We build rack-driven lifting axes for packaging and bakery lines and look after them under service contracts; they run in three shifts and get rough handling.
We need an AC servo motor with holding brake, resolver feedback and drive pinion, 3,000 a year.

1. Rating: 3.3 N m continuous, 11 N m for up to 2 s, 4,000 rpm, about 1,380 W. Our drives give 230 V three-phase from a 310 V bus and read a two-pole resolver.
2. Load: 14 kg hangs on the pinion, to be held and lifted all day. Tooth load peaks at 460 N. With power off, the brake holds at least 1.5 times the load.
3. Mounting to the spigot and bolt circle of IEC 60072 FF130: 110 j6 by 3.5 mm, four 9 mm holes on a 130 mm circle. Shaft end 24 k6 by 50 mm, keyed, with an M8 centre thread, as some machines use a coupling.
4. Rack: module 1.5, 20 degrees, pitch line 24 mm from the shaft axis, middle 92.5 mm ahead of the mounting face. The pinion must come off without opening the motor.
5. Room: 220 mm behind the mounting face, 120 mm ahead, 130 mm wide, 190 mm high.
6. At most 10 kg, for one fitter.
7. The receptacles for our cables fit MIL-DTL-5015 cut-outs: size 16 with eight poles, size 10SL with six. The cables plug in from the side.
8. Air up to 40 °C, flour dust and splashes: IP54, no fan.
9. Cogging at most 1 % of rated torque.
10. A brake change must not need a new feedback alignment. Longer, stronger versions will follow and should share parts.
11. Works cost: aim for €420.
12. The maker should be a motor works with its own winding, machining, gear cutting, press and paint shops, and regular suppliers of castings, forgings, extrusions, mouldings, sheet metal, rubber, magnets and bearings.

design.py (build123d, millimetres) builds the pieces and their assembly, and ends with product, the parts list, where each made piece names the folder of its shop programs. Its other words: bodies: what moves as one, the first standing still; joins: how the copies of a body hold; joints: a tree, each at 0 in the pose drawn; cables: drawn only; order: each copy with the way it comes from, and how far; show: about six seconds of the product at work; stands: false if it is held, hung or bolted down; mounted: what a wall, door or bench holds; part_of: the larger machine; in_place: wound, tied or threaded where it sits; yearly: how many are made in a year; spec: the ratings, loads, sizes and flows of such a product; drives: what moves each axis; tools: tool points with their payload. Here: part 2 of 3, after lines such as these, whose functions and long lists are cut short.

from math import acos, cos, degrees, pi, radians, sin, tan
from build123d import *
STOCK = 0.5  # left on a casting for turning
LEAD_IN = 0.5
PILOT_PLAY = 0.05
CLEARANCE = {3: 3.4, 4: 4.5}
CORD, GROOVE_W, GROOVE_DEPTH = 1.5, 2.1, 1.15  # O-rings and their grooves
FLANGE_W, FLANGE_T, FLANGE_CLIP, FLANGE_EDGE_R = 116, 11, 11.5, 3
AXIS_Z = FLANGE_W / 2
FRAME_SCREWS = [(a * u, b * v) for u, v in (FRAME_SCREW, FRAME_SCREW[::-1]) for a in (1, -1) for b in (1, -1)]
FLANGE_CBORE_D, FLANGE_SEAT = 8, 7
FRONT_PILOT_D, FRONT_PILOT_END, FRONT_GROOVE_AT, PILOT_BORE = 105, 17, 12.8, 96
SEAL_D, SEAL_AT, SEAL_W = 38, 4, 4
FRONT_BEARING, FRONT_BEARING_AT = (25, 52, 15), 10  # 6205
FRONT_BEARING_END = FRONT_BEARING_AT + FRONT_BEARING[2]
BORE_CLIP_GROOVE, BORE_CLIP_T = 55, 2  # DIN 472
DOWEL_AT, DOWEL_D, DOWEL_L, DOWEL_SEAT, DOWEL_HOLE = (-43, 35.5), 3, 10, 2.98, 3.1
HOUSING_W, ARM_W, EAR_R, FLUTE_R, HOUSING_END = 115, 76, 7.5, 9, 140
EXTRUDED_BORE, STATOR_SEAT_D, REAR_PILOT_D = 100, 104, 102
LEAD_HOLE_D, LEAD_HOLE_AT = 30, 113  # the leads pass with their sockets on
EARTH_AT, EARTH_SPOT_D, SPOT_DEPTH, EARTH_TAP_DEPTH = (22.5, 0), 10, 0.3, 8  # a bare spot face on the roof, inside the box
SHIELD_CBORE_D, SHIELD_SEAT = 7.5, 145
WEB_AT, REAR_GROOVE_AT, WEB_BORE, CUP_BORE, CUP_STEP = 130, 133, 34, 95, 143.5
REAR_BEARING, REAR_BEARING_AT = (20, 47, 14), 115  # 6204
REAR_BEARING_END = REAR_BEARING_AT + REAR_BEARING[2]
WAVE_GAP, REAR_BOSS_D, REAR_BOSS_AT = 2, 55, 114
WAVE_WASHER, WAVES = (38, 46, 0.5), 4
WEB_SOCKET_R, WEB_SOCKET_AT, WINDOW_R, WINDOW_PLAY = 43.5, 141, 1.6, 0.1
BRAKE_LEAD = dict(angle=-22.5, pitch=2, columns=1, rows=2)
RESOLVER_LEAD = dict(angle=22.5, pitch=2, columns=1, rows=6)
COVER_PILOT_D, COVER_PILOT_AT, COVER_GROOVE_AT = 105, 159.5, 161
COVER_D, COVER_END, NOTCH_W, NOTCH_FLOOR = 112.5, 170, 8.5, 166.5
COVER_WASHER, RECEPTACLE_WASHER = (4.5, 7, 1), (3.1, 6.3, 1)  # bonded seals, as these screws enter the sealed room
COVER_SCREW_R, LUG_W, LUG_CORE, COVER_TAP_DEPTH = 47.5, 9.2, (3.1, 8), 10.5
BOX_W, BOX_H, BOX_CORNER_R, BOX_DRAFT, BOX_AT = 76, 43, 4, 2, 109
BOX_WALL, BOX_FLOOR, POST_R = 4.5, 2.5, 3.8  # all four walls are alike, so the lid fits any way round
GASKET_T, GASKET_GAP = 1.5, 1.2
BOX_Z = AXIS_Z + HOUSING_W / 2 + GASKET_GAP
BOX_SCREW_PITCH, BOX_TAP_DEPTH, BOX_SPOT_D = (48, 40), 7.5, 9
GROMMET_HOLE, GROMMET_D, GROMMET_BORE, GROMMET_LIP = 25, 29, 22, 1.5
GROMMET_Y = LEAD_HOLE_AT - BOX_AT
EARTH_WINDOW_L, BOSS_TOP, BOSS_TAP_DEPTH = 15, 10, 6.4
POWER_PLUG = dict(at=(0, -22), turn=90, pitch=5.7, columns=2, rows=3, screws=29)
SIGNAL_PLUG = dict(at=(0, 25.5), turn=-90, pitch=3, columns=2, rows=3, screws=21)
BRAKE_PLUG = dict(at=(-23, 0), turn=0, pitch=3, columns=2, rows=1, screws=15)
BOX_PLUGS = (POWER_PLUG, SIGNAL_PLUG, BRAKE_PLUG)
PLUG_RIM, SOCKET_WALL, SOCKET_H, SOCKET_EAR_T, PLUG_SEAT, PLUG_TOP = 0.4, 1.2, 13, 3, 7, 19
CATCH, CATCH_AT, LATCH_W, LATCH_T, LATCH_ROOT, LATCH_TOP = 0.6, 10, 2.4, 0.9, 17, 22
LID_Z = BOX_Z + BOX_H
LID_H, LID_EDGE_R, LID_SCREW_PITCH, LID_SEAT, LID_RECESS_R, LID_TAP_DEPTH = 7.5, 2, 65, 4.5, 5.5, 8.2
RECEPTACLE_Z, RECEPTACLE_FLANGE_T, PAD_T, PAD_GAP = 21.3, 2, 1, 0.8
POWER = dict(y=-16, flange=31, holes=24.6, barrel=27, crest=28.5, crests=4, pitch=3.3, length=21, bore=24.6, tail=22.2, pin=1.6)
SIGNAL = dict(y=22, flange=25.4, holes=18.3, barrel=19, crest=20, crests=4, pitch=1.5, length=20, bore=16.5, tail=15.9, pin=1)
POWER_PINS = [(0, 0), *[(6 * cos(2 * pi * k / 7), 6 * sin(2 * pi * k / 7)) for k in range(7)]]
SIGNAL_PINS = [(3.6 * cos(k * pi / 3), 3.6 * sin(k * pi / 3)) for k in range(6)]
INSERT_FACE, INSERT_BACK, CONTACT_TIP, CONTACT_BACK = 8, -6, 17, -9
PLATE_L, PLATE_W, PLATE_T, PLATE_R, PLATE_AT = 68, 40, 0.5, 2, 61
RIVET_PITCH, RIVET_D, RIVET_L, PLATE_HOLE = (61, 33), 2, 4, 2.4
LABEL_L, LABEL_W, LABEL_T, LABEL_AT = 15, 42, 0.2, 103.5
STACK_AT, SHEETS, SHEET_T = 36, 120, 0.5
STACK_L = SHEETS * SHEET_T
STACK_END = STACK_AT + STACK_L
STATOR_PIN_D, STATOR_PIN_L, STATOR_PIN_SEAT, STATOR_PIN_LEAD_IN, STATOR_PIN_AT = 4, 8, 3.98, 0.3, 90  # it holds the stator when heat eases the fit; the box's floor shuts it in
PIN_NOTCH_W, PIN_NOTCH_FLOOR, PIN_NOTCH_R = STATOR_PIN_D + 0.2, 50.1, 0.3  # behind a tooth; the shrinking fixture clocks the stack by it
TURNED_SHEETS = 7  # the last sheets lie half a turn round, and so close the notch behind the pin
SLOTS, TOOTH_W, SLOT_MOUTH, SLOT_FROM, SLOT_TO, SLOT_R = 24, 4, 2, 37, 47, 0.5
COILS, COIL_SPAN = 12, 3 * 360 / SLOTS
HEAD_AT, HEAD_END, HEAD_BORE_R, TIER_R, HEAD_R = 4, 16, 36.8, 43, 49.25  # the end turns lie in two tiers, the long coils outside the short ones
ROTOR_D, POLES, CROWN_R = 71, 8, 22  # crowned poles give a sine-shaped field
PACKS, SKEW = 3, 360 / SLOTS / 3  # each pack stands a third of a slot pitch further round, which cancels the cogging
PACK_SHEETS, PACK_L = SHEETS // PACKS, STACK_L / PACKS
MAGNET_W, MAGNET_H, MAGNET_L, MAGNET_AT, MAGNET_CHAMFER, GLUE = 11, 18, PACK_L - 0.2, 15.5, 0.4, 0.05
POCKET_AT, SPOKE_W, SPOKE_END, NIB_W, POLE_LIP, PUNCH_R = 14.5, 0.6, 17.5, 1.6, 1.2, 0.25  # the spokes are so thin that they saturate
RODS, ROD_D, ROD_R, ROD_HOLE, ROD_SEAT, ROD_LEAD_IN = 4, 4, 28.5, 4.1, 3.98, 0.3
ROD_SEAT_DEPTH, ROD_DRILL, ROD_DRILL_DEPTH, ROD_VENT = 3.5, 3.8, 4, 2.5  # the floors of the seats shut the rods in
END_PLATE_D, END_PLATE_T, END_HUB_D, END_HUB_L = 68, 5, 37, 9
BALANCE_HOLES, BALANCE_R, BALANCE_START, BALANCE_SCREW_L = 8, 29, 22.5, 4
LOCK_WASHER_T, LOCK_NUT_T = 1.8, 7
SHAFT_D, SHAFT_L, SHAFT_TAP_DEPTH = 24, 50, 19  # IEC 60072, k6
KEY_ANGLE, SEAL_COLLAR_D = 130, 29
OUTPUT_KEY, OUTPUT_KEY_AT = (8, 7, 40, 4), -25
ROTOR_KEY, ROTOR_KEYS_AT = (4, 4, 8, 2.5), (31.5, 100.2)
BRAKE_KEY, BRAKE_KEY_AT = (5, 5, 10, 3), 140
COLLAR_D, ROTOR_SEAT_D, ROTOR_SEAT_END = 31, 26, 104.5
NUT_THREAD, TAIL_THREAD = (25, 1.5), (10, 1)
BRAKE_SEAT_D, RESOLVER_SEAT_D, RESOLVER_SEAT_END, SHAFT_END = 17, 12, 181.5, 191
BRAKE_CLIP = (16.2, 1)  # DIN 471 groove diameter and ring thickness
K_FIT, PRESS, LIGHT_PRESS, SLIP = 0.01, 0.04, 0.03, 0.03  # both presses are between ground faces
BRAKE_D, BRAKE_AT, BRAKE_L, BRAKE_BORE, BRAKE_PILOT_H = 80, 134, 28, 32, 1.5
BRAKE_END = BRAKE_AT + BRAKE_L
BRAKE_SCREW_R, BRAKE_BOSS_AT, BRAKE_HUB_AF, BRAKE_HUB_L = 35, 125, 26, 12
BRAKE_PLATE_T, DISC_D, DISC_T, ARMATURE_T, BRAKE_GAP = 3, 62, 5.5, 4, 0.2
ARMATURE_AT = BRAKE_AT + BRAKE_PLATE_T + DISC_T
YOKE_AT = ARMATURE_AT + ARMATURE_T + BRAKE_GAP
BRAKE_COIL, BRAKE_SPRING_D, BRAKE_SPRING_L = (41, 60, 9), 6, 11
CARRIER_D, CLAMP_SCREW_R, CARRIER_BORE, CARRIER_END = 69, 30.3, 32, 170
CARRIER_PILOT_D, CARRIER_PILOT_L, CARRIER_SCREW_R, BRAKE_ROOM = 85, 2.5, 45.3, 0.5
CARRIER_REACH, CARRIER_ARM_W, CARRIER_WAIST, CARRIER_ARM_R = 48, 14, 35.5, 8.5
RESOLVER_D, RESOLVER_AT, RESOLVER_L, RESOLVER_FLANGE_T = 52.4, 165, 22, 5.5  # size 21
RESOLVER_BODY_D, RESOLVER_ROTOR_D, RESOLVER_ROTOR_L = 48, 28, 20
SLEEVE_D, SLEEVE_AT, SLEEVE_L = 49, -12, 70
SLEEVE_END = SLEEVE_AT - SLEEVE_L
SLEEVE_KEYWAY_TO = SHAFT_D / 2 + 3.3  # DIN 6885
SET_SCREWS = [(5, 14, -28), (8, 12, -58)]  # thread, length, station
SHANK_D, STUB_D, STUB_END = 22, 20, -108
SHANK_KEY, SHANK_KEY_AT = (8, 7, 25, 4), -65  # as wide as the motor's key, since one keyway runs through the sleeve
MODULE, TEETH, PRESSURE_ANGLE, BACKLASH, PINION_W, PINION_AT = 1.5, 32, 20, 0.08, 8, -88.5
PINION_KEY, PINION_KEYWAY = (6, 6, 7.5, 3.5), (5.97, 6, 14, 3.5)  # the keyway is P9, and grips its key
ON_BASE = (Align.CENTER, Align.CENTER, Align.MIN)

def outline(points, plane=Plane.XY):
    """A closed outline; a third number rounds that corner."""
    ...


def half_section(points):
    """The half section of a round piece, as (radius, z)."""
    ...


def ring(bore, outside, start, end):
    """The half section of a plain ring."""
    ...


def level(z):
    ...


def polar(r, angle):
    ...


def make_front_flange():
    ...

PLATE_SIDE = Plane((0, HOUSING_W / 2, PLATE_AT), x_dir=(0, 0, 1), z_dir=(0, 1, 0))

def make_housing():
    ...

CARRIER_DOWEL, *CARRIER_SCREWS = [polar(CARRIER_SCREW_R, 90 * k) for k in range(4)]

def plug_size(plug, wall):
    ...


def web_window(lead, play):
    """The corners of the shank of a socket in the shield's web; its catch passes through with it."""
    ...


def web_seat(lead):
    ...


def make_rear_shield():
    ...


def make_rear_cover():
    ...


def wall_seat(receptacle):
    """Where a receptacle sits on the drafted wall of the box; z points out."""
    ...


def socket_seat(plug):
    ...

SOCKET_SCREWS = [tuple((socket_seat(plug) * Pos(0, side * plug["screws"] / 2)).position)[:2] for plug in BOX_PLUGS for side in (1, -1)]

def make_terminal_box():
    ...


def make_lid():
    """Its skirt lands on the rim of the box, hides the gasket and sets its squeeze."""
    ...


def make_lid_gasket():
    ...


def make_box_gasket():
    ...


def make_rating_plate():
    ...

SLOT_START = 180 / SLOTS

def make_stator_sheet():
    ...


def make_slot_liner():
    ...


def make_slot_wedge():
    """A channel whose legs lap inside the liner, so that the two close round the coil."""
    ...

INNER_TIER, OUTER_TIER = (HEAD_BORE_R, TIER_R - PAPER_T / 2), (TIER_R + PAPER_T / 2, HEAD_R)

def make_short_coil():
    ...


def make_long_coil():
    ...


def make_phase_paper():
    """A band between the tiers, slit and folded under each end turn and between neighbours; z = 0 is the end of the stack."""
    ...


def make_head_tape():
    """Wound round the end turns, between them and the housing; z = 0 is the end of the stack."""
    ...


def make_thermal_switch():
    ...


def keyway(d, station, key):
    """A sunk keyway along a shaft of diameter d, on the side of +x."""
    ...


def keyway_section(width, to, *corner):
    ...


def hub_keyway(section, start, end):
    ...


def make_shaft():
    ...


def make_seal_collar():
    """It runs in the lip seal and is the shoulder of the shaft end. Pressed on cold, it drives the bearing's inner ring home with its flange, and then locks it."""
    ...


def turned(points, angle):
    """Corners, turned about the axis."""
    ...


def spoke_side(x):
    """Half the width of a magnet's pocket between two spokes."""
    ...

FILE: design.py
def magnet_pocket():
    """The corners of a pocket about +x: a nib under the magnet, two lips over it, and open to the air gap between them."""
    side, top, out = MAGNET_W / 2 + GLUE, MAGNET_AT + MAGNET_H + GLUE, ROTOR_D / 2 + 1
    half = [(MAGNET_AT - GLUE, NIB_W / 2), (POCKET_AT, NIB_W / 2 + 0.3), (POCKET_AT, spoke_side(POCKET_AT)), (SPOKE_END, spoke_side(SPOKE_END)), (SPOKE_END + 1, side),
            (top, side), (top, side - POLE_LIP), (out, side - POLE_LIP)]
    return [(x, -y, PUNCH_R) for x, y in half] + [(x, y, PUNCH_R) for x, y in half[::-1]]


def crowned_outline():
    """Each pole's crown is a rounded corner; the valleys between them fall in the mouths of the pockets."""
    flank = 30
    apex = ROTOR_D / 2 - CROWN_R + CROWN_R / cos(radians(flank))
    valley = apex * cos(radians(flank)) / cos(radians(flank) - pi / POLES)
    return [p for k in range(POLES) for p in turned([(apex, 0, CROWN_R), polar(valley, 180 / POLES)], k * 360 / POLES)]


ROTOR_BORE = ROTOR_SEAT_D + SLIP
SKEW_TURN = 360 / POLES + SKEW
ROD_HOLES = [polar(ROD_R, start + k * 360 / RODS) for start in (0, SKEW_TURN) for k in range(RODS)]


def make_rotor_sheet():
    """Eight poles on spokes round a hub. The middle pack hangs on the holes in the middle of four poles; the outer packs, one turned over, on the offset ones."""
    with BuildPart() as sheet:
        with BuildSketch():
            add(outline(crowned_outline()))
            Circle(ROTOR_BORE / 2, mode=Mode.SUBTRACT)
            with PolarLocations(0, POLES, 180 / POLES):
                add(outline(magnet_pocket()), mode=Mode.SUBTRACT)
            with Locations(ROD_HOLES):
                Circle(ROD_HOLE / 2, mode=Mode.SUBTRACT)
        extrude(amount=SHEET_T)
    return sheet.part


END_PLATE_KEYWAY_TO = ROTOR_SEAT_D / 2 + 1.8
END_PLATE_BACK = [(END_HUB_D / 2 - 0.3, END_HUB_L), (END_HUB_D / 2, END_HUB_L - 0.3), (END_HUB_D / 2, END_PLATE_T), (END_PLATE_D / 2 - LEAD_IN, END_PLATE_T), (END_PLATE_D / 2, END_PLATE_T - LEAD_IN)]


def make_end_plate():
    """z = 0 is the face that bears on the packs. The tapped holes take the balancing screws."""
    bore = ROTOR_BORE / 2
    with BuildPart() as plate:
        revolve(half_section([(bore + LEAD_IN, END_HUB_L), *END_PLATE_BACK, (END_PLATE_D / 2, 0), (bore + LEAD_IN, 0), (bore, LEAD_IN), (bore, END_HUB_L - LEAD_IN)]), Axis.Z)
        add(hub_keyway(keyway_section(ROTOR_KEY[0] + SLIP, END_PLATE_KEYWAY_TO), 0, END_HUB_L), mode=Mode.SUBTRACT)
        with Locations(Plane.XY.reverse()), PolarLocations(ROD_R, RODS):
            CounterBoreHole(ROD_VENT / 2, ROD_DRILL / 2, ROD_DRILL_DEPTH, END_PLATE_T)
            CounterSinkHole(ROD_SEAT / 2, ROD_D / 2 + ROD_LEAD_IN, ROD_SEAT_DEPTH, 90)
        with PolarLocations(BALANCE_R, BALANCE_HOLES, BALANCE_START):
            Hole(4 / 2)
    return plate.part


CARRIER_AT, CARRIER_PILOT_R = COVER_PILOT_AT - CARRIER_PILOT_L, (CARRIER_PILOT_D - SLIP) / 2
CARRIER_FRONT = [(CARRIER_PILOT_R - LEAD_IN, CARRIER_AT), (CARRIER_PILOT_R, CARRIER_AT + LEAD_IN), (CARRIER_PILOT_R, COVER_PILOT_AT), (CARRIER_REACH, COVER_PILOT_AT)]
CARRIER_BACK = [(CARRIER_D / 2 - LEAD_IN, CARRIER_END), (CARRIER_D / 2, CARRIER_END - LEAD_IN), (CARRIER_D / 2, RESOLVER_AT), (CARRIER_REACH, RESOLVER_AT)]
CARRIER_SEAT = [((RESOLVER_D + SLIP) / 2 + 0.3, CARRIER_END), ((RESOLVER_D + SLIP) / 2, CARRIER_END - 0.3), ((RESOLVER_D + SLIP) / 2, RESOLVER_AT), (CARRIER_BORE / 2, RESOLVER_AT)]
CARRIER_RECESS = [(BRAKE_D / 2 + BRAKE_ROOM, CARRIER_AT), (BRAKE_D / 2 + BRAKE_ROOM, BRAKE_END + BRAKE_ROOM), (CARRIER_BORE / 2, BRAKE_END + BRAKE_ROOM)]


def make_resolver_carrier():
    """Four arms reach over the brake and centre it in the rear shield. It comes off with the resolver's stator still aligned, and a dowel finds its place again."""
    with BuildPart() as carrier:
        revolve(half_section([*CARRIER_FRONT, *CARRIER_BACK[::-1], *CARRIER_SEAT, *CARRIER_RECESS[::-1]]), Axis.Z)
        with BuildSketch(level(CARRIER_AT)) as plan:
            Circle(CARRIER_WAIST)
            with PolarLocations(0, 2, 0, 180):
                Rectangle(2 * CARRIER_REACH + 2, CARRIER_ARM_W)
            fillet(plan.vertices().sort_by_distance((0, 0, 0))[:8], CARRIER_ARM_R)
        extrude(amount=CARRIER_END - CARRIER_AT, mode=Mode.INTERSECT)
        with Locations(level(CARRIER_END)):
            with Locations(CARRIER_SCREWS):
                Hole(CLEARANCE[3] / 2)
            with Locations(CARRIER_DOWEL):
                Hole(DOWEL_HOLE / 2)
            with PolarLocations(CLAMP_SCREW_R, 3, 90):
                Hole(3 / 2)
    return carrier.part


# ---------------------------------------------------------------- output

SLEEVE_BORE = [(SHAFT_D / 2 + LEAD_IN, SLEEVE_AT), ((SHAFT_D + SLIP) / 2, SLEEVE_AT - LEAD_IN), ((SHAFT_D + SLIP) / 2, -SHAFT_L + 1), (SHANK_D / 2, -SHAFT_L),
               (SHANK_D / 2, SLEEVE_END + 0.3), (SHANK_D / 2 + 0.3, SLEEVE_END)]


def make_output_sleeve():
    r = SLEEVE_D / 2
    with BuildPart() as sleeve:
        revolve(half_section([*SLEEVE_BORE, (r - LEAD_IN, SLEEVE_END), (r, SLEEVE_END + LEAD_IN), (r, SLEEVE_AT - LEAD_IN), (r - LEAD_IN, SLEEVE_AT)]), Axis.Z)
        add(hub_keyway(keyway_section(OUTPUT_KEY[0] + SLIP, SLEEVE_KEYWAY_TO), SLEEVE_END, SLEEVE_AT), mode=Mode.SUBTRACT)
        for thread, _, station in SET_SCREWS:
            with Locations(Plane((r, 0, station), z_dir=(1, 0, 0))):
                Hole(thread / 2, r - SHANK_D / 2)
    return sleeve.part


PINION_END = PINION_AT - PINION_W
PINION_SHAFT = [(STUB_D / 2 - LEAD_IN, STUB_END), (STUB_D / 2, STUB_END + LEAD_IN), (STUB_D / 2, PINION_END), ((STUB_D + PRESS) / 2, PINION_END + LEAD_IN), ((STUB_D + PRESS) / 2, PINION_AT),
                ((SHANK_D - SLIP) / 2, PINION_AT), ((SHANK_D - SLIP) / 2, -SHAFT_L - 1), (SHANK_D / 2 - 1, -SHAFT_L)]
PINION_KEYWAY_AT = PINION_AT - 0.5 - PINION_KEYWAY[2] / 2
STUB_CENTRE_D = 4


def make_pinion_shaft():
    with BuildPart() as shaft:
        revolve(half_section([(0, STUB_END + STUB_CENTRE_D / 2), (STUB_CENTRE_D / 2, STUB_END), *PINION_SHAFT, (0, -SHAFT_L)]), Axis.Z)
        add(keyway(SHANK_D, SHANK_KEY_AT, SHANK_KEY), mode=Mode.SUBTRACT)
        add(keyway(STUB_D, PINION_KEYWAY_AT, PINION_KEYWAY), mode=Mode.SUBTRACT)
    return shaft.part


PINION_D, PINION_KEYWAY_TO, PINION_KEYWAY_R = MODULE * (TEETH + 2), STUB_D / 2 + 2.9, 0.5


def tooth_gap():
    """The gap between two involute teeth, about +x."""
    pitch_r, alpha = MODULE * TEETH / 2, radians(PRESSURE_ANGLE)
    base, root, out = pitch_r * cos(alpha), pitch_r - 1.25 * MODULE, PINION_D / 2 + 0.3
    half = pi / TEETH / 2 + BACKLASH / 2 / pitch_r - (tan(alpha) - alpha)
    radii = [base + 0.15 + (out - base - 0.15) * k / 5 for k in range(6)]
    flank = [polar(r, degrees(half + tan(acos(base / r)) - acos(base / r))) for r in radii]
    with BuildSketch() as gap:
        with BuildLine():
            Spline(flank)
            RadiusArc((root, 0.25), flank[0], 0.62)
            Line((root, 0), (root, 0.25))
            Line(flank[-1], (out + 1, 0))
            mirror(about=Plane.XZ)
        make_face()
    return gap.sketch


def make_pinion():
    with BuildPart() as pinion:
        with BuildSketch():
            Circle(PINION_D / 2)
            Circle(STUB_D / 2, mode=Mode.SUBTRACT)
            with PolarLocations(0, TEETH, 180 / TEETH):
                add(tooth_gap(), mode=Mode.SUBTRACT)
        extrude(amount=PINION_W)
        chamfer(pinion.edges().filter_by(GeomType.CIRCLE).filter_by(lambda e: abs(e.radius - STUB_D / 2) < 0.01), LEAD_IN)
        add(hub_keyway(keyway_section(PINION_KEY[0] + SLIP, PINION_KEYWAY_TO, PINION_KEYWAY_R), 0, PINION_W), mode=Mode.SUBTRACT)
    return pinion.part


# ---------------------------------------------------------------- bought parts


def make_ring(bore, outside, length):
    with BuildPart() as part:
        revolve(ring(bore, outside, 0, length), Axis.Z)
    return part.part


def make_cap_screw(d, length):
    head, key = {3: (5.5, 2.5), 4: (7, 3)}[d]
    with BuildPart() as screw:
        revolve(half_section([(0, -length), (0.38 * d, -length), (d / 2, 0.12 * d - length), (d / 2, 0), (head / 2, 0), (head / 2, 0.9 * d), (0.45 * head, d), (0, d)]), Axis.Z)
        with BuildSketch(level(d)):
            RegularPolygon(key / 2, 6, major_radius=False)
        extrude(amount=-0.55 * d, mode=Mode.SUBTRACT)
    return screw.part


def make_pan_screw(length):
    with BuildPart() as screw:
        revolve(half_section([(0, -length), (1.5, -length), (2, 0.5 - length), (2, 0), (4, 0), (4, 3.1, 1.8), (0, 3.1)]), Axis.Z)
        with BuildSketch(level(3.1)):
            Rectangle(4.4, 1)
            Rectangle(1, 4.4)
        extrude(amount=-1.8, mode=Mode.SUBTRACT)
    return screw.part


def make_button_screw(length):
    with BuildPart() as screw:
        revolve(half_section([(0, -length), (1.15, -length), (1.5, 0.35 - length), (1.5, 0), (2.85, 0), (2.85, 1.65, 1.3), (0, 1.65)]), Axis.Z)
        with BuildSketch(level(1.65)):
            RegularPolygon(1, 6, major_radius=False)
        extrude(amount=-1.05, mode=Mode.SUBTRACT)
    return screw.part


def make_set_screw(d, length):
    with BuildPart() as screw:
        revolve(half_section([(0, -length), (d / 2 - 0.6, -length), (d / 2, 0.6 - length), (d / 2, 0), (0, 0)]), Axis.Z)
        with BuildSketch():
            RegularPolygon(d / 4, 6, major_radius=False)
        extrude(amount=-d / 2, mode=Mode.SUBTRACT)
    return screw.part


def make_dowel(d, length):
    with BuildPart() as pin:
        Cylinder(d / 2, length, align=ON_BASE)
        chamfer(pin.edges().filter_by(GeomType.CIRCLE), d / 10)
    return pin.part


def make_drive_rivet():
    with BuildPart() as rivet:
        revolve(half_section([(0, -RIVET_L), (0.8, -RIVET_L), (1.04, 0.6 - RIVET_L), (1.04, 0), (2, 0), (2, 1.3, 1.2), (0, 1.3)]), Axis.Z)
    return rivet.part


def make_key(key, square_end=False):
    """Form A, or form AB with its square end toward -x; it lies on z = 0."""
    with BuildPart() as part:
        with BuildSketch():
            SlotOverall(key[2], key[0])
            if square_end:
                Rectangle(key[2] / 2, key[0], align=(Align.MAX, Align.CENTER))
        extrude(amount=key[1])
    return part.part


RACE_T, BALL_D = 4.3, 7.9


def make_bearing_inner(size):
    bore, w = size[0] / 2, size[2]
    with BuildPart() as race:
        revolve(half_section([(bore, 0, 1), (bore + RACE_T, 0), (bore + RACE_T, w), (bore, w, 1)]), Axis.Z)
        with Locations(level(w / 2)):
            Torus((size[0] + size[1]) / 4, BALL_D / 2 + 0.02, mode=Mode.SUBTRACT)
    return race.part


def make_bearing_outer(size):
    """The outer ring with both seals; its row of balls runs in the inner ring's groove."""
    lip, outside, w = size[0] / 2 + RACE_T + 0.1, size[1] / 2, size[2]
    land = outside - RACE_T
    with BuildPart() as bearing:
        revolve(half_section([(lip, 0.3), (land, 0.3), (land, 0), (outside, 0, 1), (outside, w, 1), (land, w), (land, w - 0.3), (lip, w - 0.3)]), Axis.Z)
        with Locations(level(w / 2)):
            Torus((size[0] + size[1]) / 4, BALL_D / 2)
    return bearing.part


def make_circlip(groove, width, thickness):
    """DIN 471 on a shaft; with a negative width, DIN 472 in a bore."""
    eye = groove / 2 + width * 0.8
    with BuildPart() as clip:
        with BuildSketch():
            Circle(max(groove / 2, groove / 2 + width))
            Circle(min(groove / 2, groove / 2 + width), mode=Mode.SUBTRACT)
            with Locations([polar(eye, side * degrees(3.4 / eye)) for side in (1, -1)]):
                Circle(abs(width) * 0.65)
                Circle(0.9, mode=Mode.SUBTRACT)
            Rectangle(groove, 3, align=(Align.MIN, Align.CENTER), mode=Mode.SUBTRACT)
        extrude(amount=thickness)
    return clip.part


def make_o_ring(seat):
    """Stretched into the groove of a pilot."""
    with BuildPart() as o_ring:
        Torus(seat / 2 - GROOVE_DEPTH + CORD / 2, CORD / 2)
    return o_ring.part


def make_shaft_seal():
    out, lip = SEAL_D / 2 + 0.05, SEAL_COLLAR_D / 2 - 0.3
    with BuildPart() as seal:
        revolve(half_section([(out, 0, LEAD_IN), (out, SEAL_W), (out - 1.2, SEAL_W), (out - 1.2, 1.2), (lip + 1.8, 1.2), (lip + 1.3, 3.4), (lip + 0.5, 3.4), (lip, 2.8), (lip + 1, 0)]), Axis.Z)
    return seal.part


def make_wave_washer():
    """Four waves, pressed 1.2 from their free height but drawn only 0.2 higher than their gap."""
    bore, outside, t = WAVE_WASHER
    rise = WAVE_GAP + 0.2 - t
    with BuildPart() as wave:
        sections = []
        for k in range(9):
            z = rise * (1 - cos(k * pi / 4)) / 2
            sections.append(ring(bore, outside, z, z + t).rotate(Axis.Z, k * 45 / WAVES))
        loft(sections)
    with BuildPart() as washer:
        with PolarLocations(0, WAVES):
            add(wave.part)
    return washer.part


def make_lock_nut():
    """DIN 981 KM5."""
    with BuildPart() as nut:
        revolve(half_section([(NUT_THREAD[0] / 2, 0), (19, 0), (19, LOCK_NUT_T - 2), (16, LOCK_NUT_T), (NUT_THREAD[0] / 2, LOCK_NUT_T)]), Axis.Z)
        with PolarLocations(19, 4):
            Box(4, 5, LOCK_NUT_T, align=ON_BASE, mode=Mode.SUBTRACT)
    return nut.part


def make_tail_nut():
    with BuildPart() as nut:
        with BuildSketch():
            RegularPolygon(8, 6, major_radius=False)
            Circle(TAIL_THREAD[0] / 2, mode=Mode.SUBTRACT)
        extrude(amount=5)
    return nut.part


def make_magnet():
    with BuildPart() as magnet:
        with Locations((MAGNET_AT + MAGNET_H / 2, 0)):
            Box(MAGNET_H, MAGNET_W, MAGNET_L)
        chamfer(magnet.edges(), MAGNET_CHAMFER)
    return magnet.part


def make_brake_hub():
    with BuildPart() as hub:
        with BuildSketch():
            RegularPolygon(BRAKE_HUB_AF / 2, 6, major_radius=False)
            Circle(BRAKE_SEAT_D / 2, mode=Mode.SUBTRACT)
        extrude(amount=BRAKE_HUB_L)
        chamfer(hub.edges().filter_by(GeomType.CIRCLE), LEAD_IN)
        add(hub_keyway(keyway_section(BRAKE_KEY[0] + SLIP, BRAKE_SEAT_D / 2 + 2.3), 0, BRAKE_HUB_L), mode=Mode.SUBTRACT)
    return hub.part


def make_brake_disc():
    with BuildPart() as disc:
        with BuildSketch():
            Circle(DISC_D / 2)
            RegularPolygon(BRAKE_HUB_AF / 2 + 0.03, 6, major_radius=False, mode=Mode.SUBTRACT)
        extrude(amount=DISC_T)
        for z in (0, DISC_T - 0.8):
            revolve(ring(0, 44, z, z + 0.8), Axis.Z, mode=Mode.SUBTRACT)
    return disc.part


def make_brake_plate():
    """The friction plate, with the three bushes that set the air gap."""
    with BuildPart() as plate:
        revolve(ring(BRAKE_BORE + 4, BRAKE_D - PILOT_PLAY, BRAKE_AT, BRAKE_AT + BRAKE_PLATE_T), Axis.Z)
        chamfer(plate.edges().group_by(Axis.Z)[0], LEAD_IN)
        with Locations(level(BRAKE_AT)), PolarLocations(BRAKE_SCREW_R, 3, 60):
            Cylinder(3.5, YOKE_AT - BRAKE_AT, align=ON_BASE)
            Hole(CLEARANCE[4] / 2, BRAKE_L)
    return plate.part


def make_brake_armature():
    with BuildPart() as armature:
        revolve(ring(BRAKE_BORE + 4, BRAKE_D - 1, ARMATURE_AT, ARMATURE_AT + ARMATURE_T), Axis.Z)
        with Locations(level(ARMATURE_AT)), PolarLocations(BRAKE_SCREW_R, 3, 60):
            Hole(3.55, BRAKE_L)
    return armature.part


def make_brake_yoke():
    with BuildPart() as yoke:
        revolve(ring(BRAKE_BORE, BRAKE_D - PILOT_PLAY, YOKE_AT, BRAKE_END), Axis.Z)
        chamfer(yoke.edges().group_by(Axis.Z)[-1], LEAD_IN)
        revolve(ring(*BRAKE_COIL[:2], YOKE_AT, YOKE_AT + BRAKE_COIL[2] + 0.5), Axis.Z, mode=Mode.SUBTRACT)
        with Locations(level(YOKE_AT - BRAKE_GAP)), PolarLocations(BRAKE_SCREW_R, 6, 30):
            Hole(BRAKE_SPRING_D / 2 + 0.2, BRAKE_SPRING_L)
        with Locations(level(BRAKE_END)), PolarLocations(BRAKE_SCREW_R, 3, 60):
            CounterBoreHole(CLEARANCE[4] / 2, 3.75, 4.5)
    return yoke.part


def make_brake_spring():
    with BuildPart() as spring:
        with BuildLine():
            path = Helix((BRAKE_SPRING_L - 1) / 6, BRAKE_SPRING_L - 1, BRAKE_SPRING_D / 2 - 0.5, (0, 0, 0.5))
        with BuildSketch(Plane(path @ 0, z_dir=path % 0)):
            Circle(0.5)
        sweep(is_frenet=True)
    return spring.part


def make_resolver_stator():
    r, body = RESOLVER_D / 2, RESOLVER_BODY_D / 2
    with BuildPart() as stator:
        revolve(half_section([(RESOLVER_ROTOR_D / 2 + 0.3, 0), (r, 0, LEAD_IN), (r, RESOLVER_FLANGE_T), (body, RESOLVER_FLANGE_T), (body, RESOLVER_L, 1), (RESOLVER_ROTOR_D / 2 + 0.3, RESOLVER_L)]), Axis.Z)
    return stator.part


def make_resolver_rotor():
    with BuildPart() as rotor:
        revolve(ring(RESOLVER_SEAT_D, RESOLVER_ROTOR_D, 0, RESOLVER_ROTOR_L), Axis.Z)
        chamfer(rotor.edges().filter_by(GeomType.CIRCLE), LEAD_IN)
        revolve(ring(20, RESOLVER_D, 11, 13), Axis.Z, mode=Mode.SUBTRACT)
    return rotor.part


CLAMP_D, CLAMP_T, CLAMP_HEEL = 11.5, 1.5, RESOLVER_AT + RESOLVER_FLANGE_T - CARRIER_END


def make_resolver_clamp():
    """Its heel stands on the carrier, and its toe on the resolver's flange."""
    with BuildPart() as clamp:
        with BuildSketch():
            Circle(CLAMP_D / 2)
            Circle(1.6, mode=Mode.SUBTRACT)
            with Locations((4, 0)):
                Rectangle(CLAMP_D, CLAMP_D, align=(Align.MIN, Align.CENTER), mode=Mode.SUBTRACT)
        extrude(amount=CLAMP_HEEL + CLAMP_T)
        with Locations((2.2, 0)):
            Box(CLAMP_D, CLAMP_D, CLAMP_HEEL, align=(Align.MAX, Align.CENTER, Align.MIN), mode=Mode.SUBTRACT)
    return clamp.part


def receptacle_base(size, z, thickness):
    with BuildPart() as base:
        with BuildSketch(level(z)):
            RectangleRounded(size["flange"], size["flange"], 3)
            Circle(size["tail"] / 2, mode=Mode.SUBTRACT)
            with GridLocations(size["holes"], size["holes"], 2, 2):
                Circle(1.6, mode=Mode.SUBTRACT)
        extrude(amount=thickness)
    return base.part


def make_receptacle_gasket(size):
    return receptacle_base(size, (PAD_GAP - PAD_T) / 2, PAD_T)


def make_receptacle_shell(size):
    """z = 0 is the wall of the box."""
    barrel, crest, end, pitch = size["barrel"] / 2, size["crest"] / 2, size["length"], size["pitch"]
    with BuildPart() as shell:
        add(receptacle_base(size, PAD_GAP, RECEPTACLE_FLANGE_T))
        revolve(half_section([(size["tail"] / 2, PAD_GAP + 1), (barrel, PAD_GAP + 1), (barrel, end - 0.4), (barrel - 0.4, end), (size["bore"] / 2, end),
                              (size["bore"] / 2, INSERT_FACE - 4), (size["tail"] / 2, INSERT_FACE - 4)]), Axis.Z)
        for k in range(size["crests"]):
            z = end - 1.2 - k * pitch
            revolve(half_section([(barrel - 0.2, z), (crest, z - 0.25 * pitch), (crest, z - 0.6 * pitch), (barrel - 0.2, z - 0.85 * pitch)]), Axis.Z)
        with Locations((0, -size["bore"] / 2, INSERT_FACE)):
            Box(2, 2, end - INSERT_FACE - 1, align=ON_BASE)
    return shell.part


def make_receptacle_insert(size, pins):
    with BuildPart() as insert:
        revolve(half_section([(0, INSERT_BACK), (size["tail"] / 2, INSERT_BACK), (size["tail"] / 2, INSERT_FACE - 4), (size["bore"] / 2, INSERT_FACE - 4), (size["bore"] / 2, INSERT_FACE), (0, INSERT_FACE)]), Axis.Z)
        with Locations(pins):
            Hole(size["pin"] / 2)
    return insert.part


def make_contact(size):
    r = size["pin"] / 2
    with BuildPart() as contact:
        revolve(half_section([(0, CONTACT_BACK), (1.6 * r, CONTACT_BACK), (1.6 * r, INSERT_BACK), (r, INSERT_BACK), (r, CONTACT_TIP, 0.9 * r), (0, CONTACT_TIP)]), Axis.Z)
    return contact.part


def make_grommet():
    bore, waist, out = GROMMET_BORE / 2, GROMMET_HOLE / 2, GROMMET_D / 2
    top = BOX_FLOOR + GROMMET_LIP
    with BuildPart() as grommet:
        revolve(half_section([(bore, -GROMMET_LIP, 0.8), (out, -GROMMET_LIP, 0.8), (out, 0), (waist, 0), (waist, BOX_FLOOR), (out, BOX_FLOOR), (out, top, 0.8), (bore, top, 0.8)]), Axis.Z)
    return grommet.part


def plug_ways(plug):
    return [((column - (plug["columns"] - 1) / 2) * plug["pitch"], (row - (plug["rows"] - 1) / 2) * plug["pitch"]) for row in range(plug["rows"]) for column in range(plug["columns"])]


def plug_plan(plug, play):
    """One corner is cut off as its key."""
    w, l = (size / 2 for size in plug_size(plug, play))
    return outline([(-w, -l), (w, -l), (w, l), (0.6 - w, l), (-w, l - 0.6)], level(PLUG_SEAT))


def socket_mouth(plug):
    """What takes the plug, with the catch for its latch on the side of +x."""
    w = plug_size(plug, SOCKET_WALL)[0] / 2
    with BuildPart() as mouth:
        with BuildSketch():
            RectangleRounded(*plug_size(plug, SOCKET_WALL), WINDOW_R - WINDOW_PLAY)
        extrude(amount=SOCKET_H)
        extrude(half_section([(w, CATCH_AT), (w + CATCH, CATCH_AT), (w + CATCH, CATCH_AT + 0.5), (w, CATCH_AT + 2)]), LATCH_W / 2, both=True)
        extrude(plug_plan(plug, 0.05), SOCKET_H, mode=Mode.SUBTRACT)
    return mouth.part


def make_lead_socket(plug):
    """Its wires enter under the catch."""
    with BuildPart() as socket:
        with BuildSketch():
            SlotOverall(plug["screws"] + 8, 8, rotation=90)
            with GridLocations(0, plug["screws"], 1, 2):
                Circle(2.15, mode=Mode.SUBTRACT)
        extrude(amount=SOCKET_EAR_T)
        add(socket_mouth(plug))
    return socket.part


WEB_FLANGE_T, WEB_BARB = 1.5, 0.6


def make_web_socket(lead):
    """It snaps into the shield's web from the front, where its wires enter; each barb stands on a tongue."""
    front, floor = WEB_AT - WEB_SOCKET_AT, BRAKE_AT + BRAKE_PILOT_H + STOCK - WEB_SOCKET_AT + 0.1
    w, l = plug_size(lead, SOCKET_WALL)
    with BuildPart() as socket:
        add(socket_mouth(lead))
        extrude(outline(web_window(lead, 0)), front, dir=(0, 0, 1))
        with Locations((CATCH / 2, 0, front - WEB_FLANGE_T)):
            Box(w + CATCH, l + 3, WEB_FLANGE_T, align=ON_BASE)
        for side in (1, -1):
            y = side * l / 2
            extrude(outline([(y, floor), (y + side * WEB_BARB, floor), (y, floor + 2)], Plane.YZ), 0.8, both=True)
            with Locations((0, y - side * 1.2, front + 1)):
                Box(2 * w, 0.8, floor - front + 1.6, align=ON_BASE, mode=Mode.SUBTRACT)
            with Locations((0, y, floor + 2.1)):
                Box(2 * w, 2, 0.5, align=ON_BASE, mode=Mode.SUBTRACT)
    return socket.part


def make_lead_plug(plug):
    """Its latch hooks under the socket's catch, and a finger on the tab above the root lifts it."""
    face, wall = plug_size(plug, 0)[0] / 2, plug_size(plug, SOCKET_WALL)[0] / 2
    near, far, hook = wall + CATCH + 0.1, wall + CATCH + 0.1 + LATCH_T, CATCH_AT - 0.05
    with BuildPart() as body:
        extrude(plug_plan(plug, 0), PLUG_TOP - PLUG_SEAT)
        extrude(half_section([(face, LATCH_ROOT), (near, LATCH_ROOT), (near, hook), (wall + 0.1, hook), (wall + 0.1, hook - 0.5), (near, hook - 1.7), (far, hook - 1.7),
                              (far, LATCH_TOP), (near, LATCH_TOP), (near, LATCH_ROOT + 1), (face, LATCH_ROOT + 1)]), LATCH_W / 2, both=True)
        with Locations([(x, y, PLUG_TOP) for x, y in plug_ways(plug)]):
            Box(0.75 * plug["pitch"], 0.75 * plug["pitch"], 4, mode=Mode.SUBTRACT)
    return body.part


LUG_T, LUG_REACH, LUG_TOP, EARTH_WASHER = 0.8, 6.5, 11, (4.3, 8, 0.5)


def make_earth_lug():
    """A ring terminal whose barrel stands upright."""
    with BuildPart() as lug:
        with BuildSketch():
            Circle(4)
            Rectangle(LUG_REACH + LUG_T / 2, 3, align=(Align.MIN, Align.CENTER))
            Circle(2.15, mode=Mode.SUBTRACT)
        extrude(amount=LUG_T)
        with Locations((LUG_REACH, 0)):
            Box(LUG_T, 3, LUG_TOP - 1, align=ON_BASE)
        with Locations((LUG_REACH, 0, LUG_TOP - 3)):
            Cylinder(1.8, 6)
    return lug.part


def make_label():
    with BuildPart() as label:
        with BuildSketch():
            RectangleRounded(LABEL_L, LABEL_W, 1.5)
        extrude(amount=LABEL_T)
    return label.part


# ---------------------------------------------------------------- places

MOTOR = Plane((0, 0, AXIS_Z), x_dir=(0, 0, 1), z_dir=(0, 1, 0)).location
ROTOR = MOTOR * Rot(0, 0, KEY_ANGLE)
BOX = Pos(0, BOX_AT, BOX_Z)
POWER_SOCKET, SIGNAL_SOCKET, BRAKE_SOCKET = (BOX * socket_seat(plug) for plug in BOX_PLUGS)
BRAKE_WEB, RESOLVER_WEB = MOTOR * web_seat(BRAKE_LEAD), MOTOR * web_seat(RESOLVER_LEAD)
EARTH = BOX * Pos(*EARTH_AT, -GASKET_GAP - SPOT_DEPTH) * Rot(0, 0, -90)
POWER_SEAT, SIGNAL_SEAT = BOX * wall_seat(POWER).location, BOX * wall_seat(SIGNAL).location
FLIP = Rot(180, 0, 0)
STACK_MIDDLE = STACK_AT + STACK_L / 2
STACK_ENDS = [MOTOR * Pos(0, 0, STACK_AT) * FLIP, MOTOR * Pos(0, 0, STACK_END)]
SWITCH_R, SWITCH_ANGLES = 39.5, (60, 120, 180)  # one on a coil of each phase
PLATE_PLACES = [ROTOR * Pos(0, 0, STACK_AT) * FLIP, ROTOR * Pos(0, 0, STACK_END)]
PACK_PLACES = [ROTOR * Pos(0, 0, STACK_AT) * Rot(0, 0, -SKEW_TURN), ROTOR * Pos(0, 0, STACK_AT + PACK_L), ROTOR * Pos(0, 0, STACK_END) * FLIP * Rot(0, 0, -SKEW_TURN)]
BOX_SCREW_SEAT, WASHER_T = BOX_FLOOR - SPOT_DEPTH, EARTH_WASHER[2]


def around(count, r, station, start=0, frame=MOTOR):
    return [frame * Rot(0, 0, start + k * 360 / count) * Pos(r, 0, station) for k in range(count)]


def corners(frame, a, b, z):
    return [frame * Pos(u * a / 2, v * b / 2, z) for u in (1, -1) for v in (1, -1)]

RECEPTACLE_SCREWS = [place for seat, size in ((POWER_SEAT, POWER), (SIGNAL_SEAT, SIGNAL)) for place in corners(seat, size["holes"], size["holes"], PAD_GAP + RECEPTACLE_FLANGE_T)]


def key_place(d, station, key):
    return ROTOR * Plane((d / 2 - key[3], 0, station), x_dir=(0, 0, 1), z_dir=(1, 0, 0)).location


def set_screw_place(index, d, key):
    return ROTOR * Plane((d / 2 - key[3] + key[1] + SET_SCREWS[index][1], 0, SET_SCREWS[index][2]), z_dir=(1, 0, 0)).location


if __name__ == "__main__":
    sheet, liner, wedge, short_coil, long_coil = make_stator_sheet(), make_slot_liner(), make_slot_wedge(), make_short_coil(), make_long_coil()
    rotor_sheet, paper, tape, switch = make_rotor_sheet(), make_phase_paper(), make_head_tape(), make_thermal_switch()
    magnet, end_plate, rod, balance_screw = make_magnet(), make_end_plate(), make_dowel(ROD_D, STACK_L + 2 * ROD_SEAT_DEPTH), make_set_screw(4, BALANCE_SCREW_L)
    frame_screw, box_screw, brake_screw, lid_screw = make_cap_screw(4, 16), make_cap_screw(4, 10), make_cap_screw(4, 30), make_pan_screw(12)
    small_screw, carrier_screw, rivet, dowel = make_cap_screw(3, 8), make_button_screw(12), make_drive_rivet(), make_dowel(DOWEL_D, DOWEL_L)
    rotor_key, spring, clamp, pilot_ring = make_key(ROTOR_KEY), make_brake_spring(), make_resolver_clamp(), make_o_ring(FRONT_PILOT_D)
    power_pin, signal_pin, socket_screw = make_contact(POWER), make_contact(SIGNAL), make_cap_screw(4, 8)
    cover_washer, receptacle_washer, earth_washer = make_ring(*COVER_WASHER), make_ring(*RECEPTACLE_WASHER), make_ring(*EARTH_WASHER)
    assembly = Compound(children=[
        MOTOR * make_housing(),  # Housing-1
        MOTOR * make_front_flange(),  # Front flange-1
        MOTOR * make_rear_shield(),  # Rear shield-1
        MOTOR * make_rear_cover(),  # Rear cover-1
        *[MOTOR * Pos(*DOWEL_AT, z - DOWEL_L / 2) * dowel for z in (FLANGE_T, HOUSING_END)],  # Dowel
        MOTOR * Pos(*CARRIER_DOWEL, COVER_PILOT_AT - DOWEL_L / 2) * dowel,  # Dowel-3
        *[MOTOR * Pos(x, y, FLANGE_SEAT) * FLIP * frame_screw for x, y in FRAME_SCREWS],  # Flange screw
        *[MOTOR * Pos(x, y, SHIELD_SEAT) * frame_screw for x, y in FRAME_SCREWS],  # Shield screw
        *[place * cover_washer for place in around(4, COVER_SCREW_R, NOTCH_FLOOR, 45)],  # Cover sealing washer
        *[place * frame_screw for place in around(4, COVER_SCREW_R, NOTCH_FLOOR + COVER_WASHER[2], 45)],  # Cover screw
        MOTOR * Pos(0, 0, FRONT_GROOVE_AT + GROOVE_W / 2) * pilot_ring,  # Flange O-ring-1
        MOTOR * Pos(0, 0, REAR_GROOVE_AT + GROOVE_W / 2) * make_o_ring(REAR_PILOT_D),  # Shield O-ring-1
        BRAKE_WEB * make_web_socket(BRAKE_LEAD),  # Brake lead socket-1
        BRAKE_WEB * make_lead_plug(BRAKE_LEAD),  # Brake lead plug-1
        RESOLVER_WEB * make_web_socket(RESOLVER_LEAD),  # Resolver lead socket-1
        RESOLVER_WEB * make_lead_plug(RESOLVER_LEAD),  # Resolver lead plug-1
        MOTOR * Pos(0, 0, COVER_GROOVE_AT + GROOVE_W / 2) * pilot_ring,  # Cover O-ring-1
        MOTOR * Pos(0, 0, SEAL_AT) * make_shaft_seal(),  # Shaft seal-1
        *[MOTOR * Pos(0, 0, STACK_AT + k * SHEET_T) * Rot(0, 0, 0 if k < SHEETS - TURNED_SHEETS else 180) * sheet for k in range(SHEETS)],  # Stator sheet
        MOTOR * Pos(PIN_NOTCH_FLOOR, 0, STATOR_PIN_AT) * Rot(0, 90, 0) * make_dowel(STATOR_PIN_D, STATOR_PIN_L),  # Stator pin-1
        *[place * liner for place in around(SLOTS, 0, STACK_MIDDLE, SLOT_START)],  # Slot liner
        *[place * wedge for place in around(SLOTS, 0, STACK_MIDDLE, SLOT_START)],  # Slot wedge
        *[place * short_coil for place in around(COILS // 2, 0, STACK_MIDDLE)],  # Short coil
        *[place * long_coil for place in around(COILS // 2, 0, STACK_MIDDLE, 360 / COILS)],  # Long coil
        *[place * paper for place in STACK_ENDS],  # Phase paper
        *[place * tape for place in STACK_ENDS],  # Head tape
        *[MOTOR * Rot(0, 0, angle) * Pos(SWITCH_R, 0, STACK_END + HEAD_END) * switch for angle in SWITCH_ANGLES],  # Thermal switch
        ROTOR * make_shaft(),  # Shaft-1
        *[key_place(ROTOR_SEAT_D, z, ROTOR_KEY) * rotor_key for z in ROTOR_KEYS_AT],  # Rotor key
        *[place * end_plate for place in PLATE_PLACES],  # End plate
        *[place * Pos(*polar(BALANCE_R, 180 - BALANCE_START), END_PLATE_T) * balance_screw for place in PLATE_PLACES],  # Balancing screw
        *[place * rod for place in around(RODS, ROD_R, STACK_AT - ROD_SEAT_DEPTH, 0, ROTOR)],  # Pole rod
        *[pack * Pos(0, 0, k * SHEET_T) * rotor_sheet for pack in PACK_PLACES for k in range(PACK_SHEETS)],  # Rotor sheet
        *[place * magnet for pack in PACK_PLACES for place in around(POLES, 0, PACK_L / 2, 180 / POLES, pack)],  # Magnet
        ROTOR * Pos(0, 0, STACK_END + END_HUB_L) * make_ring(25.6, 36, LOCK_WASHER_T),  # Rotor spring washer-1
        ROTOR * Pos(0, 0, STACK_END + END_HUB_L + LOCK_WASHER_T) * make_lock_nut(),  # Rotor nut-1
        MOTOR * Pos(0, 0, FRONT_BEARING_AT) * make_bearing_inner(FRONT_BEARING),  # Front bearing inner ring-1
        MOTOR * Pos(0, 0, FRONT_BEARING_AT) * make_bearing_outer(FRONT_BEARING),  # Front bearing outer ring-1
        MOTOR * Pos(0, 0, REAR_BEARING_AT) * make_bearing_inner(REAR_BEARING),  # Rear bearing inner ring-1
        MOTOR * Pos(0, 0, REAR_BEARING_AT) * make_bearing_outer(REAR_BEARING),  # Rear bearing outer ring-1
        MOTOR * Pos(0, 0, FRONT_BEARING_END) * make_circlip(BORE_CLIP_GROOVE, -4.7, BORE_CLIP_T),  # Bore circlip-1
        ROTOR * make_seal_collar(),  # Seal collar-1
        MOTOR * Pos(0, 0, REAR_BEARING_END - 0.1) * make_wave_washer(),  # Wave washer-1
        key_place(BRAKE_SEAT_D, BRAKE_KEY_AT, BRAKE_KEY) * make_key(BRAKE_KEY),  # Brake key-1
        ROTOR * Pos(0, 0, BRAKE_AT) * make_brake_hub(),  # Brake hub-1
        ROTOR * Pos(0, 0, BRAKE_AT + BRAKE_HUB_L) * Rot(0, 0, 180) * make_circlip(BRAKE_CLIP[0], 2.3, BRAKE_CLIP[1]),  # Hub circlip-1
        ROTOR * Pos(0, 0, BRAKE_AT + BRAKE_PLATE_T) * make_brake_disc(),  # Brake disc-1
        MOTOR * make_brake_plate(),  # Brake plate-1
        MOTOR * make_brake_armature(),  # Brake armature-1
        MOTOR * make_brake_yoke(),  # Brake yoke-1
        MOTOR * Pos(0, 0, YOKE_AT + 0.5) * make_ring(*BRAKE_COIL),  # Brake coil-1
        *[place * spring for place in around(6, BRAKE_SCREW_R, YOKE_AT - BRAKE_GAP, 30)],  # Brake spring
        *[place * brake_screw for place in around(3, BRAKE_SCREW_R, BRAKE_END - 4.5, 60)],  # Brake screw
        MOTOR * make_resolver_carrier(),  # Resolver carrier-1
        *[MOTOR * Pos(x, y, RESOLVER_AT) * carrier_screw for x, y in CARRIER_SCREWS],  # Carrier screw
        MOTOR * Pos(0, 0, RESOLVER_AT) * make_resolver_stator(),  # Resolver stator-1
        ROTOR * Pos(0, 0, RESOLVER_AT) * make_resolver_rotor(),  # Resolver rotor-1
        ROTOR * Pos(0, 0, RESOLVER_AT + RESOLVER_ROTOR_L) * make_tail_nut(),  # Resolver nut-1
        *[place * clamp for place in around(3, CLAMP_SCREW_R, CARRIER_END, 90)],  # Resolver clamp
        *[place * small_screw for place in around(3, CLAMP_SCREW_R, CARRIER_END + CLAMP_HEEL + CLAMP_T, 90)],  # Clamp screw
        BOX * Pos(0, 0, -(GASKET_GAP + GASKET_T) / 2) * make_box_gasket(),  # Box gasket-1
        BOX * make_terminal_box(),  # Terminal box-1
        EARTH * earth_washer,  # Earth washer-1
        *[place * earth_washer for place in corners(BOX, *BOX_SCREW_PITCH, BOX_SCREW_SEAT)],  # Earth washer
        *[place * box_screw for place in corners(BOX, *BOX_SCREW_PITCH, BOX_SCREW_SEAT + WASHER_T)],  # Box screw
        BOX * Pos(0, GROMMET_Y) * make_grommet(),  # Grommet-1
        POWER_SOCKET * make_lead_socket(POWER_PLUG),  # Power socket-1
        POWER_SOCKET * make_lead_plug(POWER_PLUG),  # Power plug-1
        SIGNAL_SOCKET * make_lead_socket(SIGNAL_PLUG),  # Signal socket-1
        SIGNAL_SOCKET * make_lead_plug(SIGNAL_PLUG),  # Signal plug-1
        BRAKE_SOCKET * make_lead_socket(BRAKE_PLUG),  # Brake socket-1
        BRAKE_SOCKET * make_lead_plug(BRAKE_PLUG),  # Brake plug-1
        *[BOX * Pos(x, y, BOSS_TOP + SOCKET_EAR_T) * socket_screw for x, y in SOCKET_SCREWS],  # Socket screw
        EARTH * Pos(0, 0, WASHER_T) * make_earth_lug(),  # Earth lug-1
        EARTH * Pos(0, 0, WASHER_T + LUG_T) * make_pan_screw(8),  # Earth screw-1
        POWER_SEAT * make_receptacle_gasket(POWER),  # Power receptacle gasket-1
        POWER_SEAT * make_receptacle_shell(POWER),  # Power receptacle shell-1
        POWER_SEAT * make_receptacle_insert(POWER, POWER_PINS),  # Power receptacle insert-1
        *[POWER_SEAT * Pos(x, y) * power_pin for x, y in POWER_PINS],  # Power contact
        SIGNAL_SEAT * make_receptacle_gasket(SIGNAL),  # Signal receptacle gasket-1
        SIGNAL_SEAT * make_receptacle_shell(SIGNAL),  # Signal receptacle shell-1
        SIGNAL_SEAT * make_receptacle_insert(SIGNAL, SIGNAL_PINS),  # Signal receptacle insert-1
        *[SIGNAL_SEAT * Pos(x, y) * signal_pin for x, y in SIGNAL_PINS],  # Signal contact
        *[place * receptacle_washer for place in RECEPTACLE_SCREWS],  # Receptacle sealing washer
        *[place * Pos(0, 0, RECEPTACLE_WASHER[2]) * small_screw for place in RECEPTACLE_SCREWS],  # Receptacle screw
        Pos(0, BOX_AT, LID_Z + (GASKET_GAP - GASKET_T) / 2) * make_lid_gasket(),  # Lid gasket-1
        Pos(0, BOX_AT, LID_Z) * make_lid(),  # Lid-1
        *[place * earth_washer for place in corners(Pos(0, BOX_AT, LID_Z), LID_SCREW_PITCH, LID_SCREW_PITCH, LID_SEAT)],  # Earth washer
        *[place * lid_screw for place in corners(Pos(0, BOX_AT, LID_Z), LID_SCREW_PITCH, LID_SCREW_PITCH, LID_SEAT + WASHER_T)],  # Lid screw
        MOTOR * PLATE_SIDE.location * make_rating_plate(),  # Rating plate-1
        *[place * rivet for place in corners(MOTOR * PLATE_SIDE.location, *RIVET_PITCH, PLATE_T)],  # Plate rivet
        MOTOR * PLATE_SIDE.location * Pos(LABEL_AT - PLATE_AT, 0) * make_label(),  # Warning label-1
        key_place(SHAFT_D, OUTPUT_KEY_AT, OUTPUT_KEY) * make_key(OUTPUT_KEY),  # Output key-1
        ROTOR * make_output_sleeve(),  # Output sleeve-1
        set_screw_place(0, SHAFT_D, OUTPUT_KEY) * make_set_screw(*SET_SCREWS[0][:2]),  # Sleeve set screw-1
        ROTOR * make_pinion_shaft(),  # Pinion shaft-1
        key_place(SHANK_D, SHANK_KEY_AT, SHANK_KEY) * make_key(SHANK_KEY),  # Shank key-1
        set_screw_place(1, SHANK_D, SHANK_KEY) * make_set_screw(*SET_SCREWS[1][:2]),  # Shank set screw-1
        key_place(STUB_D, PINION_AT - 0.5 - PINION_KEY[2] / 2, PINION_KEY) * make_key(PINION_KEY, square_end=True),  # Pinion key-1
        ROTOR * Pos(0, 0, PINION_END) * make_pinion(),  # Pinion-1
    ])


# ---------------------------------------------------------------- wiring
#
# Supply rails, all from the drive amplifier in its cabinet:
#   U, V, W    230 V three-phase from a 310 V bus: power contacts, plug, socket, 1.5 mm2 leads, coils in star. With the magnets at 105 C,
#              5.5 A gives the rated 3.3 N m for 110 W in the copper, and 18.5 A the peak, which the drive limits to 2 s
#   earth      power contact, 1.5 mm2 wire, lug on its own screw in the housing; serrated washers bond box and lid through their screws
#   brake      24 V DC 0.5 A from the drive's brake output: two power contacts, plug and socket in the box, 0.35 mm2 loom, socket and plug in the rear shield, brake coil
#   switches   24 V DC 10 mA to the drive's enable input: two power contacts, plug, socket, 0.35 mm2 leads, and in series a switch on each phase that opens at 140 C
#   resolver   10 V 4.5 kHz excitation out, sine and cosine back: six signal contacts, plug and socket in the box, loom, socket and plug in the rear shield;
#              the three twisted pairs are drawn untwisted
# The fuses and the stop button are the cabinet's: the button cuts the torque and the brake's 24 V, and the springs then hold the shaft.
# Every harness is finished and tested before it goes in. The receptacles' plugs pass the holes in the wall; the sockets of the stator and of the two looms pass the roof and the grommet.
# The leads have 200 C insulation and are laced to the end turns for relief. The lacing isn't drawn

PHASE_WIRE, THIN_WIRE, SIGNAL_WIRE = 2.2, 1.2, 1
RESOLVER_COLOURS, BRAKE_COLOURS = ("red", "white", "yellow", "blue", "black", "orange"), ("grey", "blue")
UP, DOWN, FORWARD, BACK = (0, 0, 1), (0, 0, -1), (0, -1, 0), (0, 1, 0)


def spot(place, x=0, y=0, z=0):
    return tuple(round(v, 2) for v in (place * Pos(x, y, z)).position)


def via(point, way):
    return ["frame", point, way]


def inside(r, angle, station, outward=0, round_about=0, rearward=0):
    """A point of a wire in the motor, with its direction there."""
    s, c = sin(radians(angle)), cos(radians(angle))
    return via(spot(MOTOR, *polar(r, angle), station), (round(outward * s + round_about * c, 3), rearward, round(outward * c - round_about * s, 3)))


def pointing(frame, x=0, y=0, z=0):
    """A direction of that frame, in the product."""
    return tuple(round(v, 5) for v in (frame * Pos(x, y, z)).position - frame.position)


def up_to_socket(x, y, plug, along):
    """Up through the grommet, and into the side of a socket in the box."""
    seat = BOX * socket_seat(plug)
    return [*[via(spot(BOX, x, GROMMET_Y + y, z), UP) for z in (-GROMMET_LIP - 0.5, BOX_FLOOR + GROMMET_LIP)], via(spot(seat, plug_size(plug, SOCKET_WALL)[0] / 2, along, 5), pointing(seat, x=-1))]


def into_plug(seat, plug, way):
    return [via(spot(seat, *plug_ways(plug)[way], z), pointing(seat, z=-1)) for z in (PLUG_TOP, PLUG_TOP - 2)]


def from_contact(seat, pin):
    return via(spot(seat, *pin, CONTACT_BACK), pointing(seat, z=-1))


def pigtail(seat, pin, plug, way, rise):
    """From a receptacle's contact up, and in an arch of that rise down into its plug; the arch is the slack."""
    socket = BOX * socket_seat(plug)
    start, end = Vector(spot(seat, *pin, CONTACT_BACK)), Vector(spot(socket, *plug_ways(plug)[way], PLUG_TOP))
    back = Vector(start.X - end.X, start.Y - end.Y, 0).normalized()
    crown = tuple(round(v, 2) for v in end + back * rise + Vector(0, 0, rise))
    return [from_contact(seat, pin), via(crown, tuple(round(v, 3) for v in -back)), *into_plug(socket, plug, way)]


def loom(seat, lead, way):
    """Forward out of a socket in the shield's web, and round toward the hole in the roof."""
    y, side = plug_ways(lead)[way][1], 1 if lead["angle"] > 0 else -1
    return [via(spot(seat, 0, y, WEB_AT - WEB_FLANGE_T - WEB_SOCKET_AT), FORWARD), inside(WEB_SOCKET_R + 1.5, lead["angle"] - side * 5 + 0.8 * y, LEAD_HOLE_AT + 6, 0.5, -side * 0.7, -0.8)]


def coil_end(k, side):
    """Where a link leaves or enters coil k, counted from the top."""
    return sum(OUTER_TIER if k % 2 else INNER_TIER) / 2, k * 360 / COILS + side * 16, STACK_END + HEAD_END


def coil_link(a, b):
    """From one coil to another, in one of three lanes behind the end turns."""
    start, end, lane = coil_end(a, 1), coil_end(b, -1), (HEAD_BORE_R + 1.5 * (a % 3), STACK_END + HEAD_END + 7)
    return [inside(*start, rearward=1), *[inside(lane[0], angle, lane[1], round_about=1) for angle in (start[1] + 14, (start[1] + end[1]) / 2, end[1] - 14)], inside(*end, rearward=-1)]


def on_heads(r, start, end, above):
    """Round the end turns from one angle to another."""
    steps, way = round(abs(end - start) / 30) or 1, 1 if end > start else -1
    return [inside(r, start + (end - start) * k / steps, STACK_END + HEAD_END + above, round_about=way) for k in range(steps + 1)]


def wire(d, colour, points):
    return {"d": d, "finish": colour + " plastic", "through": points}


SWITCH_END = degrees(6 / SWITCH_R)
EARTH_LOOP = [(17.5, -6.5, 16, BACK), (17.5, 3.5, 16.5, BACK), (19, 13.5, 26.5, UP), (21, 3.5, 36.5, FORWARD), (EARTH_AT[0], -LUG_REACH, 26.5, DOWN)]

cables = [
    # Phase leads from three neighbouring coils
    *[wire(PHASE_WIRE, colour, [inside(*coil_end(k, -1.4 * k), rearward=1), *up_to_socket(k * 4.5, 8, POWER_PLUG, -k * POWER_PLUG["pitch"])])
      for k, colour in ((-1, "black"), (0, "white"), (1, "red"))],
    # Each phase has four coils in series; the last three meet in the star point
    *[wire(THIN_WIRE, "brown", coil_link(k, k + 3)) for k in range(-1, 8)],
    *[wire(THIN_WIRE, "brown", [inside(*coil_end(k, 0.5), rearward=1), inside(TIER_R, (k + 0.6) * 360 / COILS, STACK_END + HEAD_END + 7, round_about=1),
                                inside(*coil_end(k + 1, 0), rearward=-1)]) for k in (8, 9)],
    # The three thermal switches in series
    wire(THIN_WIRE, "yellow", [*on_heads(SWITCH_R, SWITCH_ANGLES[0] - SWITCH_END, 20, 2), *up_to_socket(2.5, 2, POWER_PLUG, -POWER_PLUG["pitch"] / 2)]),
    *[wire(THIN_WIRE, "yellow", on_heads(SWITCH_R, a + SWITCH_END, b - SWITCH_END, 2)) for a, b in zip(SWITCH_ANGLES, SWITCH_ANGLES[1:])],
    wire(THIN_WIRE, "yellow", [*on_heads(SWITCH_R, SWITCH_ANGLES[-1] + SWITCH_END, 340, 2), *up_to_socket(-2.5, 2, POWER_PLUG, POWER_PLUG["pitch"] / 2)]),
    # The brake's own leads, and its loom
    *[wire(THIN_WIRE, colour, [inside(BRAKE_D / 2 - 2, BRAKE_LEAD["angle"] - 16 + 2.5 * way, BRAKE_END, rearward=1),
                               inside(BRAKE_D / 2 + 0.7, BRAKE_LEAD["angle"] - 8.5 + 2.5 * way, BRAKE_END + 4.6, 0.5, 0.85), *into_plug(BRAKE_WEB, BRAKE_LEAD, way)])
      for way, colour in enumerate(BRAKE_COLOURS)],
    *[wire(THIN_WIRE, colour, [*loom(BRAKE_WEB, BRAKE_LEAD, way), *up_to_socket(-8, 2 * way - 1, BRAKE_PLUG, 2 * way - 1)]) for way, colour in enumerate(BRAKE_COLOURS)],
